**Product**
A small piezo rotation stage: a bolt-down block whose platform turns by fractions of a degree about the upright axis. It works in a closed loop with our existing controller.

**Who needs it and why**
Builders of optics, metrology and inspection tools must trim the angle of a lens, mirror, mask or sample after assembly, and correct it while the tool runs.

**Goals and targets**
- Turn at least 6.5 mrad at 150 V.
- Return to a commanded angle within 0.5% of travel.
- First resonance at 900 Hz or more, with a bare platform.
- Fit in 70 x 70 mm and 17 mm height, cables excluded.
- Weigh 120 g at most, without cables.

**Loads and duty**
- Carries a centred load of 100 g.
- Takes a 10 N sideways push at any load screw, in any direction, without damage.
- Moves up to 15 times a second over full travel.

**Environment**
- Clean, dry room air, below 60% humidity, beside open optics: no lubricant and no wear dust.
- Works from -20 to 80 °C. The user may reset the zero for a new climate.
- At one setting, mid-travel must hold while the air drifts 15 K either way.

**What it must fit**
- Base: flat face with four M3 threads on a 50 mm square; screws go in from above.
- Load: four M3 screws on a 10 mm square, which may enter up to 8 mm.
- Controller: -20 to 150 V drive output, with an input card to suit the position sensor.
- All metal that a user can touch is earthed.

**Making it**
- 300 a year.
- The maker is a precision machining shop with a small assembly bench.
- No dies or moulds; assembly and calibration are by hand.

## Design

**What the brief asks of the mechanism**

The travel is tiny, but the stage must be stiff, clean and only 17 mm high. Three cases size it:

- Full travel at 150 V, with the platform pushed at a load screw. These screws lie 7.07 mm from the axis, so 10 N gives 71 N mm.
- Heat, when an aluminium body outgrows the piezo ceramic and preload falls.
- Cold at full voltage, when the platform stands furthest round.

**Turning without rolling, and gaining angle from 20 µm**

A 5 x 5 x 18 mm stack gives 20 µm free stroke and 1,000 N blocked.

| Choice | Option | Verdict |
|---|---|---|
| Guide | Ball bearing | Needs grease, and the balls barely roll over 6.5 mrad. Loses. |
| | Flexure leaves | No friction, grease or dust. Chosen. |
| Drive | Stack straight onto the hub | 20 µm / 6.5 mrad = 3.1 mm radius even without losses, where the hub needs its centring hole and screws. Loses. |
| | Longer stack at 6 mm radius | Needs 39 µm, so 35 mm of stack. Starting beyond the hub, 8 mm out, it ends 43 mm from the axis; the limit is 35. Loses. |
| | 18 mm stack and lever | Fits beside the hub. Chosen. |
| Preload | Leaves bent at assembly | 442 N mm needs 47 mrad of pre-turn and about 420 MPa in the leaves. Loses. |
| | Coil spring | Keeps its force over the travel. Chosen. |
| Sensor | Gauge on the stack | Misses turns caused by load or warmth. Loses. |
| | Capacitive plates | Need a set gap and more room. Lose. |
| | Gauge bridge on a guide leaf | Reads the hub's own angle. Chosen. |

**Lever and link**

The stack pushes the lever 8 mm from its pivot. The link leaves it 26.5 mm from the pivot and pulls the hub at 6 mm radius. The gain is 26.5 / 8 = 3.31. I allow 32% of the stroke for give in stack, frame, lever and link: 20 µm x 0.68 x 3.31 / 6 mm = 7.5 mrad.

The link is 0.3 mm thick and 9 mm high. It always pulls, so it can't buckle. The lever's pivot and the shoe's hinge are 0.6 mm thick and 1.5 mm long. The shoe's hinge keeps the lever's rotation from bending the ceramic.

**Three leaves that hold the hub**

Each leaf is radial, 0.3 mm thick, 9 mm high and 11.5 mm long. At 7.5 mrad its inner end sees 71,700 MPa x 0.15 x 0.0075 / 11.5 x 9.5 = 67 MPa. Leaves of 0.6 mm would be eight times as stiff. They would ask about 315 N of the stack at full travel, or 6 µm of its stroke.

The leaves stand at 165, 225 and 315 degrees, because stack and lever take the solid frame elsewhere. The price is a small sideways shift of the axis, estimated at 0.5 µm.

The hub's tail has 0.42 mm to the frame at 22 mm radius, so it stops at 19 mrad. There the link is the most stressed flexure, at an estimated 260 MPa against about 500 MPa yield.

**Keeping the ceramic squeezed**

The spring has 0.9 mm wire, 5.5 mm outside diameter and six active coils, pressed from 12.7 to 10 mm. It gives about 26 N at 17 mm from the axis. On the stack that is 26 x 17 / 6 x 3.31 = 244 N, or 10 MPa.

Warmth moves the zero. 18 mm of ceramic x 29 ppm/K and 4 mm of steel pads x 13 ppm/K make 0.57 µm/K, and 0.57 x 0.68 x 3.31 / 6 = 0.214 mrad/K.

- At 80 °C the hub sits 13 mrad back, and 14 at -20 V. Leaves, link and spring, about 15 N m/rad together, leave about 128 N on the stack. A 10 N push takes 39 N of this, so about 90 N remains.
- At -20 °C and 150 V it sits 8.6 + 7.5 = 16.1 mrad forward, clear of the stop.

A ball-tipped M4 x 0.5 screw backs the stack and sets the zero. One degree of the key is 0.5 / 360 mm, or about 0.5 mrad, so it is a coarse setting.

**150 V inside an earthed block**

The electrodes stand 1.6 mm from the steel end pads and about 1.8 mm from the hub. Their solder tabs end 1.2 mm under the top cover, so tabs and joints are varnished. The sensor cable's screen goes to a tag in the body, on a serrated washer that bites through the anodising. An M3 thread at the rear takes the user's earth lead.

Anodising insulates, so a loose 150 V lead could make live any piece that touches the body only through it. All threads in body and platform are therefore plugged before anodising. The countersinks in the covers, the seat between platform and hub and the ring under the bush head are masked. They all stay bare metal.

**Pieces, materials and processes at 300 a year**

| Piece | Material | Process | What it asks of the shape |
|---|---|---|---|
| Body | aluminium 7075-T6 | milled, threads and seats masked, black anodised, flexures cut by wire last | 1.6 mm pocket corners, through cuts, a start hole for each of four closed cuts |
| Covers | aluminium 5052-H32 | milled from sheet, countersinks masked, black anodised | one sheet thickness, 1.5 mm; rounded corners |
| Platform | aluminium 7075-T6 | turned, drilled and tapped, threads and seat masked, clear anodised | round steps, with spigot and seat on one side |
| End pads | stainless steel 420 | turned, hardened, ground | flat faces to the ceramic |
| Cable bush | brass C360 | turned, knurled, nickel plated | thread relief |
| Terminal board | FR4 | etched and routed | hand-solder pads |
| Preload spring | stainless steel 304 | coiled | closed and ground ends; 7.2 mm solid against 10 fitted |
| Potting | cast epoxy | run in by needle | etched cable jackets |

A steel body would drift less, but steel is 2.8 times as dense and the body is most of the mass, so 120 g would be lost.

Bought: stack, gauge bridge, ball-tipped screw, cover and platform screws, earth screw, tag and washer, heat-shrink sleeve and cables.

**Order of assembly**

1. Bond the gauge to its leaf, with a shim in the slot behind.
2. Glue the pads to the stack in a split sleeve, and lower it into the shoe.
3. Run in the preload screw, fit the spring on its pegs, and centre the hub by the gauge, read with probes on its solder dots.
4. Fit the earth tag, board and bush.
5. Solder and test, then pot the cables, shrink the sleeve and varnish the joints.
6. Screw on the bottom cover, then the top one.
7. Fit the platform, held in a fixture against the screws' torque, and calibrate.
8. Measure from platform, platform screws, covers, bush and preload screw to the rear M3 thread: 0.1 ohm at most. On the covers a needle probe pierces the anodising.

**Check against the brief**

- Travel, 6.5 mrad: met by calculation, 7.5 mrad; the 32% loss is to be tested.
- Return within 0.5%: to be tested, each stage at calibration.
- Resonance, 900 Hz: to be tested; estimated at about 1.2 kHz.
- Size: met, 60 x 62.5 mm over the bush head and 15 mm high, against 70 x 70 and 17 mm; the shrunk sleeve outside the bush counts as cable.
- Mass: met, 105 g of the 120 g allowed.
- 100 g load: to be tested for sag; the leaves carry it on their 9 mm height.
- 10 N push: met by calculation, as the stack stays squeezed and the hub stays short of its stop, even cold at 150 V (16.1 + 1.3 mrad). It turns the platform about 1.3 mrad with the loop open (71 N mm / an estimated 56 N m/rad). At the ends of travel the loop may lack stroke to correct that.
- 15 full moves a second: to be tested for heating. Fatigue isn't shown: each move swings the link's stress by about 260 x 7.5 / 19 = 103 MPa, which must be set against the endurance of a wire-cut face before release.
- No grease or wear dust: grease is met, as no part needs any. Dust is to be tested: the lever's arc rocks the screw's dry ball in the rear pad's cone, by about 1.7 mrad x 5 / 25.5 x 1.25 mm = 0.4 µm a move. If that sheds dust, the ball seat must change.
- -20 to 80 °C: met by calculation for preload and stops, with the zero reset; the glued joints are to be tested. No one angle holds over the whole range.
- 15 K drift at mid-travel: met with no sideways push, 3.75 / 0.214 = 17.5 K. A steady 10 N push cuts this to about 11 K.
- Base and load screws: met, with 3.4 mm holes on a 50 mm square, open from above, and M3 threads on a 10 mm square. Load screws may enter 9.5 mm, where 8 is asked, into blind holes in the hub.
- Controller: to be tested. The stack takes its 150 V, but its maker has yet to confirm -20 V; the input card must suit a bridge of four 350 ohm gauges.
- Earthing: to be tested, on every stage. The body is bonded, and bare seats and threads join it to covers, platform, cable bush and the preload screw, which the user's key touches. At the limit of 0.1 ohm, even 1 A from a loose 150 V lead lifts a piece only 0.1 x 1 = 0.1 V above the body. Thread locker on the bush, platform screws and preload screw could still part the metal, so a stage that reads more than the limit isn't released.
- Making: no piece needs a die or mould, and assembly and calibration are by hand. The bench hours for 300 a year are still to be worked out.

Other trade-offs: nothing seals the stage, so it needs dry air. No brake holds the angle when the voltage goes. A new stack means a new calibration.

design.py (build123d, millimetres) builds the pieces and their assembly, and ends with product, the parts list, where each made piece names the folder of its shop programs. Its other words: bodies: what moves as one, the first standing still; joins: how the copies of a body hold; joints: a tree, each at 0 in the pose drawn; after: joints that move first; springs: their two ends; order: each copy with the way it comes from, and how far; show: about six seconds of the product at work; along: threaded on before the wire is fixed; flexes: a piece that bends as the hinge; in_place: wound, tied or threaded where it sits; carries: the load of its use; yearly: how many are made in a year; spec: the ratings, loads, sizes and flows of such a product; turn: leaves its place by turning; harnesses: wires and cables with their ends, holds and runs, cut to length.

FILE: design.py
"""Piezo rotation stage: a stack pushes a lever, whose link turns a hub on three leaves by 7.5 mrad."""
from math import cos, degrees, radians, sin, sqrt, tan

from build123d import *


# Body, outside
SIDE, HEIGHT, CORNER, EDGE = 60, 13.5, 2, 0.2
FOOT, FOOT_H = 10, 0.5
MOUNT_PITCH, MOUNT_D, MOUNT_BORE, MOUNT_DEPTH = 50, 3.4, 6, 3.3  # for ISO 4762 M3
DRIVE_Y, DRIVE_Z = 12.5, 7.5  # line of the side hole, the preload screw and the stack
ACCESS_D, ACCESS_DEPTH = 4.2, 8
EARTH_X, EARTH_TAP, EARTH_DRILL = -19, 5, 6.5  # M3 for an earth lead

# Threads: major diameter, pitch, tap drill
M2, M2_5, M3, M4_FINE, M6_FINE = (2, 0.4, 1.6), (2.5, 0.45, 2.05), (3, 0.5, 2.5), (4, 0.5, 3.5), (6, 0.5, 5.5)

# Covers
RECESS, RECESS_CORNER, POCKET_R = 58, 13, 4.5
COVER_T, COVER_PLAY, OPENING = 1.5, 0.15, 26.5
LIP_D, LIP_T = 20, 0.8  # a lip runs in under the platform and catches what falls through the gap
COVER_HOLE, COVER_SINK, COVER_TAP = 2.4, 4.5, 3.3  # for ISO 10642 M2
SCREW_OUT, SCREW_ALONG = 25, 14
COVER_SCREWS = [(i * x, j * y) for x, y in ((SCREW_OUT, SCREW_ALONG), (SCREW_ALONG, SCREW_OUT)) for i in (-1, 1) for j in (-1, 1)]

# Platform
PLATFORM_D, PLATFORM_T, PLATFORM_TOP, PLATFORM_EDGE = 25, 4, 15, 0.3
STEP_D, STEP_H = 19, 2.2  # outside this the underside is stepped up, over the cover's lip
SPIGOT_D, SPIGOT_PLAY, SPIGOT_L = 4, 0.03, 2  # centres the platform in the hub's reamed hole
LOAD_PITCH = 10  # four M3 on a square
TIP_D, TIP_DEPTH = 3.5, 6  # they go on as blind holes in the solid hub, which take long screws and their chips
FIX_PITCH, FIX_D, FIX_BORE, FIX_DEPTH, FIX_TAP = 9, 2.7, 5, 2.8, 6  # for ISO 4762 M2.5

# Stack, pads and preload screw
STACK_X, STACK_W, STACK_L, ELECTRODE_L = 0.5, 5, 18, 14.8
TAB_X, TAB_T, TAB_H = {"HV": 7, "0V": 4.8}, 0.2, 0.8
PAD_D, FRONT_PAD_T, REAR_PAD_T = 7, 1.5, 2.5
BALL_D, BALL_AT, CONE_D, CONE_ANGLE = 2.5, 9.7, 2.4, 120  # the screw's ball centres the rear pad by its cone
PRELOAD_L, PRELOAD = 10, 0.02  # run in this far past touching, the screw centres the hub against the spring
SHOE_X, HEEL_X = STACK_X + STACK_L / 2 + FRONT_PAD_T, STACK_X - STACK_L / 2 - REAR_PAD_T
CONE_DEPTH = CONE_D / 2 / tan(radians(CONE_ANGLE / 2))
BALL_X = HEEL_X + CONE_DEPTH - BALL_D / 2 / sin(radians(CONE_ANGLE / 2)) + PRELOAD
NEST_W, NEST_L, JAW_T, LEDGE_W = PAD_D + 0.06, 1, 0.9, 3.6  # the front pad lies on the shoe's ledge, between its jaws

# Levels and pockets (x0, y0, x1, y1) in the body
LOW_LEDGE, TOP_LEDGE = FOOT_H + COVER_T, HEIGHT - COVER_T
RELIEF, CLEAR = 46.5, 0.5  # all that moves stays clear of the covers
SEAT_Z, FLOOR_Z = PLATFORM_TOP - PLATFORM_T, DRIVE_Z - PAD_D / 2
WELL_D, LEAF_Z = STEP_D + 1, (LOW_LEDGE + TOP_LEDGE) / 2
BAY, BAY_R = (-11.8, 8.3, 9.6, 26), 1.6
BOND_Z, CHANNEL_X, CHANNEL_Z = 7, -15, 10.4
POCKETS = {
    "bay for stack and wiring": (BAY, FLOOR_Z),
    "nest for the front pad": ((SHOE_X - 5, DRIVE_Y - NEST_W / 2, SHOE_X, DRIVE_Y + NEST_W / 2), FLOOR_Z),
    "relief under the rear pad": ((BAY[0], DRIVE_Y - 2.2, HEEL_X + 3.5, DRIVE_Y + 2.2), FLOOR_Z - 0.3),
    "channel for the gauge leads": ((CHANNEL_X - 2, 6, CHANNEL_X + 2, 20), CHANNEL_Z),
    "pocket for the earth screw": ((-22, 16.2, -9, 21.8), BOND_Z),
}

# Flexures, cut by wire
SLOT, WIRE_R = 0.7, 0.3
HUB, HUB_ROOM, LUG_W = 8, 11.5, 3  # the first two are half sizes
LEAF_T, LEAF_ROOT, LEAF_END = 0.3, 10.5, 22
LEAF_ANGLES = (165, 225, 315)  # radial, where the frame is solid; the first carries the gauge
LINK_R, LINK_T = 6, 0.3  # the link pulls the hub at this radius
LEVER_X, LEVER_W, LEVER_TIP, LEVER_ARM = 14.5, 7.8, 3.5, 8
HINGE_T, HINGE_L = 0.6, 1.5
PIVOT_X, PIVOT_Y = LEVER_X + LEVER_TIP + HINGE_L / 2, DRIVE_Y + LEVER_ARM
LEVER_TOP, TAPER_Y = PIVOT_Y + 1.2, 3.5
TAIL_L, TAIL_W, STOP_GAP = 22, 4.5, 0.42  # under overload the hub's tail meets the frame, 19 mrad either way
START_HOLES = [(-9.8, -4), (-5, -9.8), (10.4, -7.7), (11.5, 0)]  # one for each closed cut
FREE_STROKE, DELIVERED = 0.02, 0.68  # at 150 V; the rest goes into the give of stack, frame, lever and link
GAIN = (PIVOT_Y + LINK_R) / LEVER_ARM
TURN = degrees(FREE_STROKE * DELIVERED * GAIN / LINK_R)  # anticlockwise; spring and leaves bring the hub back
# Warmth shifts the zero by 0.2 mrad a kelvin: the loop holds small changes, and the screw sets it again for a hot or cold place

# Strain gauge: on a leaf it reads the hub's own angle, whether stack, load or warmth has turned it
GAUGE_L, GAUGE_W, GAUGE_T = 9, 4, 0.1
DOT_Y, DOT_PITCH, LEAD_H = 1.5, 1.2, 0.5  # its four solder dots lie midway, where the leaf bends least

# Preload spring: 26 N on the tail is 250 N on the stack, which stays squeezed when the body grows at 80 C
SPRING_D, SPRING_WIRE, SPRING_COILS, SPRING_FREE, SPRING_L, SPRING_SEAT = 5.5, 0.9, 6, 12.7, 10, 7
SPRING_X, SPRING_Y, SPRING_Z = TAIL_W / 2, -17, LEAF_Z
PEG_W, PEG_L = 2.4, 0.8  # a square peg on tail and frame stands in each end coil
SPRING_ROOM = (SPRING_X, SPRING_Y - SPRING_SEAT / 2, SPRING_X + SPRING_L, SPRING_Y + SPRING_SEAT / 2)

# Cable bush, terminal board and earth bond
BUSH_D, BUSH_HEAD, BUSH_SHANK, BUSH_BORE, BUSH_EDGE = 7.5, 2.5, 4, 3.8, 0.3
BUSH_NECK_D, BUSH_NECK = 5.3, 1.3
BOARD_L, BOARD_W, BOARD_T, BOARD_X, BOARD_Y = 20, 8.4, 0.8, -1, 21.4
BOND_X, BOND_Y, TAG_L, WASHER_D, WASHER_T = -19, 19, 6, 4.5, 0.3

# Cables, one above the other in their sleeve
COAX_D, SENSOR_D, SLEEVE_WALL, SLEEVE_L = 1.8, 1.5, 0.2, 10
SLEEVE_IN = 1  # its end is set this far into the potting
JACKET_IN = 1.2  # the jackets reach this far past the bush

UP = (Align.CENTER, Align.CENTER, Align.MIN)
DOWN = (Align.CENTER, Align.CENTER, Align.MAX)
SIDE_FACE = Plane((-SIDE / 2, DRIVE_Y, DRIVE_Z), z_dir=(-1, 0, 0))
REAR_FACE = Plane((0, SIDE / 2, DRIVE_Z), x_dir=(1, 0, 0), z_dir=(0, 1, 0))
GAUGE_FACE = Plane(Rot(0, 0, LEAF_ANGLES[0]) * Pos((LEAF_ROOT + LEAF_END) / 2, -LEAF_T / 2, LEAF_Z) * Rot(90, 0, 0))


def box(x0, y0, x1, y1):
    return [(x0, y0), (x1, y0), (x1, y1), (x0, y1)]


def octagon(across, corner):
    a, b = across / 2, across / 2 - corner
    return [(-b, -a), (b, -a), (a, -b), (a, b), (b, a), (-b, a), (-a, b), (-a, -b)]


def cover_outline(play=0):
    with BuildSketch() as outline:
        Polygon(octagon(RECESS, RECESS_CORNER), align=None)
        fillet(outline.vertices(), POCKET_R)
        if play:
            offset(amount=-play)
    return outline.sketch


def pocket(corners, floor):
    with BuildSketch(Plane.XY.offset(floor)) as outline:
        Polygon(box(*corners), align=None)
        fillet(outline.vertices(), BAY_R)
    return outline.sketch


def wire_cuts():
    """The four closed cuts that free hub, link and lever, before their corners are rounded."""
    back, head, anchor = LEVER_X + LEVER_W, LEVER_X + LEVER_TIP, PIVOT_X + HINGE_L / 2
    stop, foot, knee, jaw = TAIL_W / 2 + STOP_GAP, -LINK_R - LINK_T / 2, DRIVE_Y + STACK_W / 2, NEST_W / 2 + JAW_T
    rear, slant = DRIVE_Y - PAD_D / 2, radians(LEAF_ANGLES[0])
    rooms = [
        box(-HUB_ROOM, -HUB_ROOM, HUB_ROOM, rear),  # hub
        box(0, foot - SLOT, back + SLOT, HUB),  # link
        [(0, 0), (0, rear), ((LEAF_END - rear * sin(slant)) / cos(slant), rear), (LEAF_END * cos(slant), LEAF_END * sin(slant))],  # gauge
        box(SHOE_X - NEST_L - SLOT, 0, LEVER_X, DRIVE_Y + jaw + SLOT),  # shoe
        [(LEVER_X - SLOT, 0), (back + SLOT, 0), (back + SLOT, knee + SLOT), (anchor, PIVOT_Y - 1.5),
         (anchor, LEVER_TOP + SLOT), (LEVER_X - SLOT, LEVER_TOP + SLOT)],  # lever
        box(-stop, -TAIL_L - SLOT, stop, 0),  # tail
        box(*SPRING_ROOM[:3], 0),  # spring
    ]
    members = [
        octagon(2 * HUB, 2 * HUB - LEAF_ROOT * sqrt(2)),  # hub
        box(-TAIL_W / 2, -TAIL_L, TAIL_W / 2, 0),  # tail
        *[box(x - PEG_L, SPRING_Y - PEG_W / 2, x + PEG_L, SPRING_Y + PEG_W / 2) for x in SPRING_ROOM[::2]],  # pegs
        box(0, foot, back, foot + LINK_T),  # link
        [(back - LEVER_TIP, foot), (back, foot), (back, knee), (head, PIVOT_Y - 1), (head, LEVER_TOP),
         (LEVER_X, LEVER_TOP), (LEVER_X, TAPER_Y)],  # lever
        box(head, PIVOT_Y - HINGE_T / 2, anchor, PIVOT_Y + HINGE_T / 2),  # its pivot
        box(SHOE_X - NEST_L, DRIVE_Y - jaw, LEVER_X - HINGE_L, DRIVE_Y + jaw),  # shoe
        box(SHOE_X, DRIVE_Y - HINGE_T / 2, LEVER_X, DRIVE_Y + HINGE_T / 2),  # its hinge keeps bending out of the stack
    ]
    spokes, outward = [Rot(0, 0, angle) for angle in LEAF_ANGLES], (Align.MIN, Align.CENTER)
    with BuildSketch() as cuts:
        for corners in rooms:
            Polygon(corners, align=None)
        with Locations(spokes):  # each leaf in its channel
            Rectangle(LEAF_END, LEAF_T + 2 * SLOT, align=outward)
            Rectangle(LEAF_END, LEAF_T, align=outward, mode=Mode.SUBTRACT)
        with Locations(spokes[0]):  # the first starts on a lug, the others on corners of the hub
            Rectangle(LEAF_ROOT, LUG_W, align=outward, mode=Mode.SUBTRACT)
        for corners in members:
            Polygon(corners, align=None, mode=Mode.SUBTRACT)
        with Locations((SHOE_X - NEST_L / 2, DRIVE_Y)), GridLocations(0, (NEST_W + LEDGE_W) / 2, 1, 2):  # clear the nest's corners
            Rectangle(NEST_L + 2 * CLEAR, (NEST_W - LEDGE_W) / 2)
    return cuts.sketch


def make_body():
    recess, cuts = cover_outline(), wire_cuts()
    with BuildPart() as body:
        with BuildSketch():
            Polygon(octagon(SIDE, CORNER), align=None)
        extrude(amount=HEIGHT)
        with Locations((0, 0, HEIGHT)), GridLocations(MOUNT_PITCH, MOUNT_PITCH, 2, 2):
            CounterBoreHole(MOUNT_D / 2, MOUNT_BORE / 2, MOUNT_DEPTH)
        chamfer(body.edges().group_by(Axis.Z)[-1], EDGE)
        with PolarLocations(0, 2, angular_range=180):  # leaves a foot at each corner
            Box(SIDE, SIDE - 2 * FOOT, FOOT_H, align=UP, mode=Mode.SUBTRACT)

        with BuildSketch(Plane.XY, Plane.XY.offset(TOP_LEDGE)):  # recesses for the covers
            add(recess)
        extrude(amount=LOW_LEDGE, mode=Mode.SUBTRACT)
        with BuildSketch(Plane.XY.offset(LOW_LEDGE), Plane.XY.offset(TOP_LEDGE - CLEAR)):
            RectangleRounded(RELIEF, RELIEF, POCKET_R)
        extrude(amount=CLEAR, mode=Mode.SUBTRACT)
        for corners, floor in POCKETS.values():
            extrude(pocket(corners, floor), HEIGHT, mode=Mode.SUBTRACT)
        for way in (1, -1):  # over and under the spring's pegs
            extrude(pocket(SPRING_ROOM, SPRING_Z + way * PEG_W / 2), way * HEIGHT, mode=Mode.SUBTRACT)
        with Locations((0, 0, SEAT_Z)):  # the platform's seat on the hub
            Cylinder(WELL_D / 2, HEIGHT, align=UP, mode=Mode.SUBTRACT)
            Hole(SPIGOT_D / 2)
            with GridLocations(FIX_PITCH, 0, 2, 1):
                CounterBoreHole(M2_5[2] / 2, M2_5[0] / 2, FIX_TAP)
            with GridLocations(LOAD_PITCH, LOAD_PITCH, 2, 2):
                Hole(TIP_D / 2, TIP_DEPTH)

        with Locations(COVER_SCREWS + START_HOLES):
            Hole(M2[2] / 2)
        with Locations((0, 0, LOW_LEDGE), (0, 0, TOP_LEDGE - COVER_TAP)), Locations(COVER_SCREWS):
            Cylinder(M2[0] / 2, COVER_TAP, align=UP, mode=Mode.SUBTRACT)
        with Locations((BOND_X, BOND_Y)):
            Hole(M2[0] / 2)
        with Locations(SIDE_FACE):
            CounterBoreHole(M4_FINE[0] / 2, ACCESS_D / 2, ACCESS_DEPTH, SIDE / 2 + BAY[0])
        with Locations(REAR_FACE):
            Hole(M6_FINE[0] / 2, SIDE / 2 - BAY[3])
            with Locations((EARTH_X, 0)):
                CounterBoreHole(M3[2] / 2, M3[0] / 2, EARTH_TAP, EARTH_DRILL)

        with BuildSketch() as slots:
            add(cuts)
            fillet(slots.vertices(), WIRE_R)
        extrude(amount=HEIGHT, mode=Mode.SUBTRACT)
    return body.part


def make_bottom_cover():
    outline = cover_outline(COVER_PLAY)
    with BuildPart() as cover:
        extrude(outline, COVER_T)
        with Locations((0, 0, COVER_T)), Locations(COVER_SCREWS):
            CounterSinkHole(COVER_HOLE / 2, COVER_SINK / 2, counter_sink_angle=90)
    return cover.part


def make_top_cover():
    plate = make_bottom_cover()
    with BuildPart() as cover:
        add(plate)
        with Locations((0, 0, COVER_T)):
            CounterBoreHole(LIP_D / 2, OPENING / 2, COVER_T - LIP_T)
    return cover.part


def make_platform():
    with BuildPart() as platform:
        with Locations((0, 0, STEP_H)):
            Cylinder(PLATFORM_D / 2, PLATFORM_T - STEP_H, align=UP)
        chamfer(platform.edges().filter_by(GeomType.CIRCLE), PLATFORM_EDGE)
        Cylinder(STEP_D / 2, STEP_H, align=UP)
        Cylinder((SPIGOT_D - SPIGOT_PLAY) / 2, SPIGOT_L, align=DOWN)
        chamfer(platform.edges().sort_by(Axis.Z)[0], PLATFORM_EDGE)
        with Locations((0, 0, PLATFORM_T)):
            with GridLocations(FIX_PITCH, 0, 2, 1):
                CounterBoreHole(FIX_D / 2, FIX_BORE / 2, FIX_DEPTH)
            with GridLocations(LOAD_PITCH, LOAD_PITCH, 2, 2):
                Hole(M3[0] / 2)
        chamfer(platform.faces().sort_by(Axis.Z)[-1].inner_wires().edges(), EDGE)
    return platform.part


def make_front_pad():
    with BuildPart() as pad:
        Cylinder(PAD_D / 2, FRONT_PAD_T, align=UP)
    return pad.part


def make_rear_pad():  # on the ball it lets the stack align itself, and takes little torque from the screw
    with BuildPart() as pad:
        Cylinder(PAD_D / 2, REAR_PAD_T, align=UP)
        with Locations((0, 0, REAR_PAD_T)):
            Cone(0, CONE_D / 2, CONE_DEPTH, align=DOWN, mode=Mode.SUBTRACT)
    return pad.part


def make_cable_bush():  # the head is knurled
    with BuildPart() as bush:
        Cylinder(BUSH_D / 2, BUSH_HEAD, align=UP)
        Cylinder(BUSH_NECK_D / 2, BUSH_NECK, align=DOWN)
        with Locations((0, 0, -BUSH_NECK)):
            Cylinder(M6_FINE[0] / 2, BUSH_SHANK - BUSH_NECK, align=DOWN)
        Hole(BUSH_BORE / 2)
        rims = bush.edges().filter_by(GeomType.CIRCLE).group_by(Axis.Z)
        chamfer(rims[0] + rims[-1], BUSH_EDGE)
    return bush.part


def make_terminal_board():
    with BuildPart() as board:
        with BuildSketch():
            RectangleRounded(BOARD_L, BOARD_W, BAY_R)
        extrude(amount=BOARD_T)
    return board.part


def make_preload_spring():
    with BuildPart() as spring:
        Cylinder(SPRING_D / 2, SPRING_L, align=UP)
        Hole(SPRING_D / 2 - SPRING_WIRE)
    return spring.part


def make_lock_washer():
    with BuildPart() as washer:
        Cylinder(WASHER_D / 2, WASHER_T, align=UP)
        Hole(1.1)
    return washer.part


def make_earth_tag():
    with BuildPart() as tag:
        Cylinder(WASHER_D / 2, WASHER_T, align=UP)
        Box(TAG_L, 2, WASHER_T, align=(Align.MIN, Align.CENTER, Align.MIN))
        Hole(1.1)
    return tag.part


def make_piezo_stack():  # an electrode with its solder tab on either side
    with BuildPart() as stack:
        Box(STACK_L, STACK_W, STACK_W)
        for side, x in ((1, TAB_X["HV"]), (-1, TAB_X["0V"])):
            with Locations((0, side * (STACK_W + TAB_T) / 2)):
                Box(ELECTRODE_L, TAB_T, 2)
                with Locations((x, 0)):
                    Box(0.8, TAB_T, STACK_W / 2 + TAB_H, align=UP)
    return stack.part


def make_strain_gauge():  # two grids at each end of one foil: the leaf's S-bend stretches one pair and shortens the other
    with BuildPart() as gauge:
        Box(GAUGE_L, GAUGE_W, GAUGE_T, align=UP)
        with Locations((0, DOT_Y)), GridLocations(DOT_PITCH, 0, 4, 1):
            Cylinder(0.3, LEAD_H, align=UP)
    return gauge.part


def make_sleeve():  # shrunk onto both cables, it eases their bend at the bush
    with BuildPart() as sleeve:
        with BuildSketch():
            SlotOverall(COAX_D + SENSOR_D + 2 * SLEEVE_WALL, COAX_D + 2 * SLEEVE_WALL, rotation=90)
            SlotOverall(COAX_D + SENSOR_D, COAX_D, rotation=90, mode=Mode.SUBTRACT)
        extrude(amount=SLEEVE_L)
    return sleeve.part


def make_potting():  # takes a pull on the cables, whose FEP jackets are etched so that epoxy holds
    sleeve = make_sleeve()
    with BuildPart() as potting:
        with BuildSketch():
            Circle(BUSH_BORE / 2)
            SlotOverall(COAX_D + SENSOR_D, COAX_D, rotation=90, mode=Mode.SUBTRACT)
        extrude(amount=BUSH_SHANK + BUSH_HEAD)
        with Locations((0, 0, BUSH_SHANK + BUSH_HEAD - SLEEVE_IN)):
            add(sleeve, mode=Mode.SUBTRACT)
    return potting.part


def socket_screw(outline, key, depth):
    """A screw from its outline (radius, z) from head to tip, with a hexagon socket."""
    top, tip = outline[0][1], outline[-1][1]
    with BuildPart() as screw:
        with BuildSketch(Plane.XZ):
            Polygon((0, tip), *outline[::-1], (0, top), align=None)
        revolve()
        with BuildSketch(Plane.XY.offset(top)):
            RegularPolygon(key / 2, 6, major_radius=False)
        extrude(amount=-depth, mode=Mode.SUBTRACT)
    return screw.part


def make_cover_screw():
    return socket_screw([(2.25, 0), (1, -1.25), (1, -3.8), (0.8, -4)], 1.3, 0.9)


def make_platform_screw():
    return socket_screw([(2.05, 2.5), (2.25, 2.25), (2.25, 0), (1.25, 0), (1.25, -5.7), (0.95, -6)], 2, 1.4)


def make_earth_screw():
    return socket_screw([(1.75, 2), (1.9, 1.8), (1.9, 0), (1, 0), (1, -3.75), (0.75, -4)], 1.5, 1.1)


def make_preload_screw():
    shank = socket_screw([(2, 0), (2, 0.3 - PRELOAD_L), (1.7, -PRELOAD_L)], 2, 2.5)
    with BuildPart() as screw:
        add(shank)
        with Locations((0, 0, -BALL_AT)):
            Sphere(BALL_D / 2)
    return screw.part


if __name__ == "__main__":
    cover_screw, platform_screw = make_cover_screw(), make_platform_screw()
    drive, bond, under = Pos(0, DRIVE_Y, DRIVE_Z), Pos(BOND_X, BOND_Y, BOND_Z), Rot(180, 0, 0)
    assembly = Compound(children=[
        Location() * make_body(),  # Body-1
        GAUGE_FACE.location * make_strain_gauge(),  # Strain gauge-1
        drive * Pos(STACK_X, 0, 0) * make_piezo_stack(),  # Piezo stack-1
        drive * Pos(SHOE_X - FRONT_PAD_T, 0, 0) * Rot(0, 90, 0) * make_front_pad(),  # Front pad-1
        drive * Pos(HEEL_X + REAR_PAD_T, 0, 0) * Rot(0, -90, 0) * make_rear_pad(),  # Rear pad-1
        drive * Pos(BALL_X - BALL_AT, 0, 0) * Rot(0, -90, 0) * make_preload_screw(),  # Preload screw-1
        Pos(SPRING_X, SPRING_Y, SPRING_Z) * Rot(0, 90, 0) * make_preload_spring(),  # Preload spring-1
        bond * make_lock_washer(),  # Lock washer-1
        bond * Pos(0, 0, WASHER_T) * make_earth_tag(),  # Earth tag-1
        bond * Pos(0, 0, 2 * WASHER_T) * make_earth_screw(),  # Earth screw-1
        Pos(BOARD_X, BOARD_Y, FLOOR_Z) * make_terminal_board(),  # Terminal board-1
        REAR_FACE.location * make_cable_bush(),  # Cable bush-1
        REAR_FACE.offset(-BUSH_SHANK).location * make_potting(),  # Potting-1
        REAR_FACE.offset(BUSH_HEAD - SLEEVE_IN).location * make_sleeve(),  # Sleeve-1
        Pos(0, 0, TOP_LEDGE) * make_top_cover(),  # Top cover-1
        Pos(0, 0, LOW_LEDGE) * under * make_bottom_cover(),  # Bottom cover-1
        *[Pos(x, y, HEIGHT) * cover_screw for x, y in COVER_SCREWS],  # Cover screw
        *[Pos(x, y, FOOT_H) * under * cover_screw for x, y in COVER_SCREWS],  # Cover screw
        Pos(0, 0, SEAT_Z) * make_platform(),  # Platform-1
        *[Pos(i * FIX_PITCH / 2, 0, PLATFORM_TOP - FIX_DEPTH) * platform_screw for i in (-1, 1)],  # Platform screw
    ])


def thread(size, male, start, end):
    return {"male": male, "d": size[0], "pitch": size[1], "from": start, "to": end}


def cable(name, kind, d, z, cores, size, ref, side, free, far, slant, length, earthed=False):
    # Potted in the bush and soldered to the board; it runs on for 1.5 m to a push-pull plug at the controller
    pins, potted = list(enumerate(cores, 1)), (BUSH_SHANK + BUSH_HEAD) / 2
    ends = {"controller": {"by": "open", "at": [*far, DRIVE_Z], "out": [slant, -1, 0]},
            "strip": {"by": "strip", "at": [0, BAY[3] - JACKET_IN, z], "along": [0, -1, 0]},
            "pads": {"board": "Terminal board-1", "ref": ref, "out": [-side, 0, 0.3]}}
    runs = [["controller", length, [0, SIDE / 2 + 2 * SLEEVE_L, z], [0, SIDE / 2 + SLEEVE_L, z], "potting", JACKET_IN + potted, "strip", free, "pads"]]
    inside = [[net, str(n), str(n), colour, amps] for n, (net, colour, amps) in pins]
    wires = [[net, f"strip.{n}", f"pads.{n}", f"{size} PTFE {colour}", amps] for n, (net, colour, amps) in pins]
    if earthed:  # the screen's drain wire goes to the earth tag
        pin = str(len(cores) + 1)
        ends["tag"] = {"on": "Earth tag-1", "by": "solder", "at": [BOND_X + TAG_L - 1, BOND_Y, BOND_Z + 2 * WASHER_T], "out": [1, 0.5, 0.5]}
        runs.append(["strip", 16, "tag"])
        inside.append(["PE", pin, pin, "green-yellow", 0])
        wires.append(["PE", f"strip.{pin}", "tag.1", "AWG30 PTFE green-yellow"])
    return {"name": name, "after": "Cable bush-1", "ends": ends, "runs": runs, "wires": wires,
            "holds": {"potting": {"by": "glue", "on": "Potting-1", "after": "Potting-1", "at": [0, BAY[3] + potted, z], "along": [0, 1, 0]}},
            "cables": [{"kind": kind, "d": d, "from": "controller", "to": "strip", "cores": inside}]}


# Cores: net, colour, amps; their order is that of the board's pads. The controller's amplifier limits the current; there is no mains here
DRIVE_CORES = [("HV", "red", 0.02), ("0V", "black", 0.02)]
SENSOR_CORES = [("EXC+", "orange", 0.012), ("SIG+", "green", 0.001), ("SIG-", "white", 0.001), ("EXC-", "blue", 0.012)]
HV_X, RETURN_X, LEAD_Z = STACK_X + TAB_X["HV"], STACK_X + TAB_X["0V"], DRIVE_Z + STACK_W / 2 + LEAD_H
PLATFORM_SCREWS = ["Platform screw-1", "Platform screw-2"]

product = {
    "name": "Piezo rotation stage",
    "yearly": 300,
    "pieces": {
        "Body": {"folder": "body", "material": "aluminium 7075-T6", "finish": "black anodised",
                 "threads": [thread(M6_FINE, False, [0, SIDE / 2, DRIVE_Z], [0, BAY[3], DRIVE_Z])]},
        "Top cover": {"folder": "top_cover", "material": "aluminium 5052-H32", "finish": "black anodised"},
        "Bottom cover": {"folder": "bottom_cover", "material": "aluminium 5052-H32", "finish": "black anodised"},
        "Platform": {"folder": "platform", "material": "aluminium 7075-T6", "finish": "aluminium"},  # clear anodised
        "Front pad": {"folder": "front_pad", "material": "stainless steel 420", "finish": "stainless steel"},
        "Rear pad": {"folder": "rear_pad", "material": "stainless steel 420", "finish": "stainless steel"},
        "Cable bush": {"folder": "cable_bush", "material": "brass C360", "finish": "nickel",
                       "threads": [thread(M6_FINE, True, [0, 0, -BUSH_NECK], [0, 0, -BUSH_SHANK])]},
        "Terminal board": {"folder": "terminal_board", "material": "FR4", "finish": "green plastic"},
        "Preload spring": {"folder": "preload_spring", "material": "stainless steel 304", "finish": "stainless steel"},
        "Potting": {"folder": "potting", "material": "cast epoxy", "finish": "grey plastic"},
        "Piezo stack": {"bought": "multilayer piezo stack 5 x 5 x 18, 150 V, 20 um, 1000 N, 1.8 uF",
                        "material": "ceramic PZT", "finish": "#2f7d4f plastic", "grams": 3.7},
        "Strain gauge": {"bought": "foil strain gauge, full bridge of 4 x 350 ohm, double-bending pattern, 9 x 4",
                         "material": "polyimide", "finish": "#d08a2a plastic", "grams": 0.02},
        "Preload screw": {"bought": "socket set screw with a hardened ball tip 2.5, fine thread 4 x 0.5, 10 long", "material": "steel",
                          "finish": "blackened steel", "grams": 0.8, "threads": [thread(M4_FINE, True, [0, 0, 0], [0, 0, -PRELOAD_L])]},
        "Sleeve": {"bought": "thin-wall heat-shrink tube 3.2 / 1.6, 10 long", "material": "polyolefin", "finish": "clear", "grams": 0.02},
        "Earth tag": {"bought": "solder tag for M2, tinned brass", "material": "brass C260", "finish": "nickel", "grams": 0.05},
        "Lock washer": {"bought": "serrated lock washer DIN 6798 A 2.2", "material": "stainless steel", "finish": "stainless steel", "grams": 0.03},
        "Earth screw": {"bought": "ISO4762 M2x4", "finish": "stainless steel"},
        "Cover screw": {"bought": "ISO10642 M2x4", "finish": "stainless steel"},
        "Platform screw": {"bought": "ISO4762 M2.5x6", "finish": "stainless steel"},
    },
    "bodies": {"frame": ["Body-1"], "platform": ["Platform-1", *PLATFORM_SCREWS]},
    "joins": [
        ["Strain gauge-1", "Body-1", "glue"],
        ["Front pad-1", "Piezo stack-1", "glue"],
        ["Rear pad-1", "Piezo stack-1", "glue"],
        ["Front pad-1", "Body-1", "glue"],
        ["Terminal board-1", "Body-1", "glue"],
        ["Preload spring-1", "Body-1", "glue"],  # a dab on each peg
        *[[copy, "Body-1", "glue"] for copy in ("Preload screw-1", "Cable bush-1", *PLATFORM_SCREWS)],  # a thread locker that stays soft
        ["Potting-1", "Cable bush-1", "glue"],
        ["Sleeve-1", "Potting-1", "glue"],  # it holds by being shrunk onto the cables, and takes no pull
    ],
    "joints": [{"name": "turn", "type": "hinge", "on": "frame", "moves": "platform", "at": [0, 0, DRIVE_Z], "axis": [0, 0, 1],
                "range": [-TURN * 20 / 150, TURN], "flexes": "Body-1"}],  # the stack's stroke from -20 to 150 V ends it, short of the stops
    "springs": [{"copy": "Preload spring-1", "from": ["frame", [SPRING_X + SPRING_L, SPRING_Y, SPRING_Z]],
                 "to": ["platform", [SPRING_X, SPRING_Y, SPRING_Z]]}],  # this seat is on the hub's tail, in Body-1
    "harnesses": [
        {"name": "Stack leads", "after": "Cable bush-1",
         "ends": {"hv": {"on": "Piezo stack-1", "by": "solder", "at": [HV_X, DRIVE_Y + STACK_W / 2 + TAB_T, LEAD_Z], "out": [0, 1, 0]},
                  "return": {"on": "Piezo stack-1", "by": "solder", "at": [RETURN_X, DRIVE_Y - STACK_W / 2, LEAD_Z], "out": [0, 1, 0]},
                  "pads": {"board": "Terminal board-1", "ref": "J3", "out": [0, 0, 1]}},
         "runs": [["hv", 7.5, "pads"], ["return", 12.5, [RETURN_X, DRIVE_Y + PAD_D / 2, LEAD_Z], "pads"]],
         "wires": [["HV", "hv.1", "pads.1", "AWG32 PTFE red", 0.02], ["0V", "return.1", "pads.2", "AWG32 PTFE black", 0.02]]},
        {"name": "Gauge leads", "after": "Cable bush-1",
         "ends": {"gauge": {"on": "Strain gauge-1", "by": "solder", "at": list(GAUGE_FACE.from_local_coords((0, DOT_Y, LEAD_H))),
                            "out": list(GAUGE_FACE.z_dir + GAUGE_FACE.y_dir), "row": list(-GAUGE_FACE.x_dir), "pitch": DOT_PITCH},
                  "pads": {"board": "Terminal board-1", "ref": "J4", "out": [0, 0, 1]}},
         "holds": {"channel": {"by": "glue", "on": "Body-1", "at": [CHANNEL_X, DRIVE_Y, (CHANNEL_Z + TOP_LEDGE) / 2], "along": [0, 1, 0]}},
         "runs": [["gauge", 8, "channel", 14, "pads"]],
         "wires": [[net, f"gauge.{n}", f"pads.{n}", f"AWG36 PTFE {colour}", amps] for n, (net, colour, amps) in enumerate(SENSOR_CORES, 1)]},
        cable("Drive cable", "RG178 coax, orange", COAX_D, DRIVE_Z - SENSOR_D / 2, DRIVE_CORES, "AWG30", "J1", 1, 7.5, [-10.5, 105], 0.2, 76.7),
        cable("Sensor cable", "4x0.014 screened FEP cable, grey", SENSOR_D, DRIVE_Z + COAX_D / 2, SENSOR_CORES, "AWG36", "J2", -1, 9.5, [-7, 107], 0.35,
              78.5, earthed=True),
    ],
    "order": [
        {"put": ["Body-1"]},
        {"put": ["Strain gauge-1"], "from": [0, 0, 1], "travel": 15},  # pressed on by a pad, with a shim in the slot behind the leaf
        {"group": "actuator", "steps": [  # glued in a split sleeve, which centres the pads' rims on the stack's corners
            {"put": ["Piezo stack-1"]},
            {"put": ["Front pad-1"], "from": [1, 0, 0], "travel": 10},
            {"put": ["Rear pad-1"], "from": [-1, 0, 0], "travel": 10}]},
        {"put": ["@actuator"], "from": [0, 0, 1], "travel": 20},
        {"put": ["Preload screw-1"], "from": [-1, 0, 0], "travel": 25},
        {"put": ["Preload spring-1"], "from": [0, 0, 1], "travel": 20},  # then the screw brings the gauge back to its zero
        {"put": ["Lock washer-1"], "from": [0, 0, 1], "travel": 15},
        {"put": ["Earth tag-1"], "from": [0, 0, 1], "travel": 15},
        {"put": ["Earth screw-1"], "from": [0, 0, 1], "travel": 15},
        {"put": ["Terminal board-1"], "from": [0, 0, 1], "travel": 20},
        {"put": ["Cable bush-1"], "from": [0, 1, 0], "travel": 10},
        {"put": ["Potting-1"], "in_place": "poured"},
        {"put": ["Sleeve-1"], "from": [0, 1, 0], "travel": 2 * SLEEVE_IN},  # slid along the cables into the wet epoxy, shrunk when that has set
        {"put": ["Bottom cover-1"], "from": [0, 0, -1], "travel": 10},  # first gauge, tabs and solder joints are brushed with silicone varnish
        {"put": [f"Cover screw-{n}" for n in range(9, 17)], "from": [0, 0, -1], "travel": 10},
        {"put": ["Top cover-1"], "from": [0, 0, 1], "travel": 10},
        {"put": [f"Cover screw-{n}" for n in range(1, 9)], "from": [0, 0, 1], "travel": 10},
        {"put": ["Platform-1"], "from": [0, 0, 1], "travel": 10},
        {"put": PLATFORM_SCREWS, "from": [0, 0, 1], "travel": 15},  # a fixture holds the platform against their torque
    ],
    "show": [{"move": {"turn": share * TURN}, "seconds": 1} for share in (1, 0, 0.5, 1, 0.5, 0)],
    "carries": [{"on": ["Platform-1"], "newtons": 1}],
    "spec": {"size": [SIDE, None, PLATFORM_TOP], "grams": 105, "range_c": [-20, 80], "volts": 150, "watts": 0.6,
             "loads": [{"on": "Platform-1", "newtons": 10, "way": [1, 0, 0], "at": [LOAD_PITCH / 2, LOAD_PITCH / 2, PLATFORM_TOP]}],
             "mates": [["Body-1", f"holes {MOUNT_PITCH}"], ["Platform-1", f"holes {LOAD_PITCH}"], ["Platform-1", "M3"]]},
}
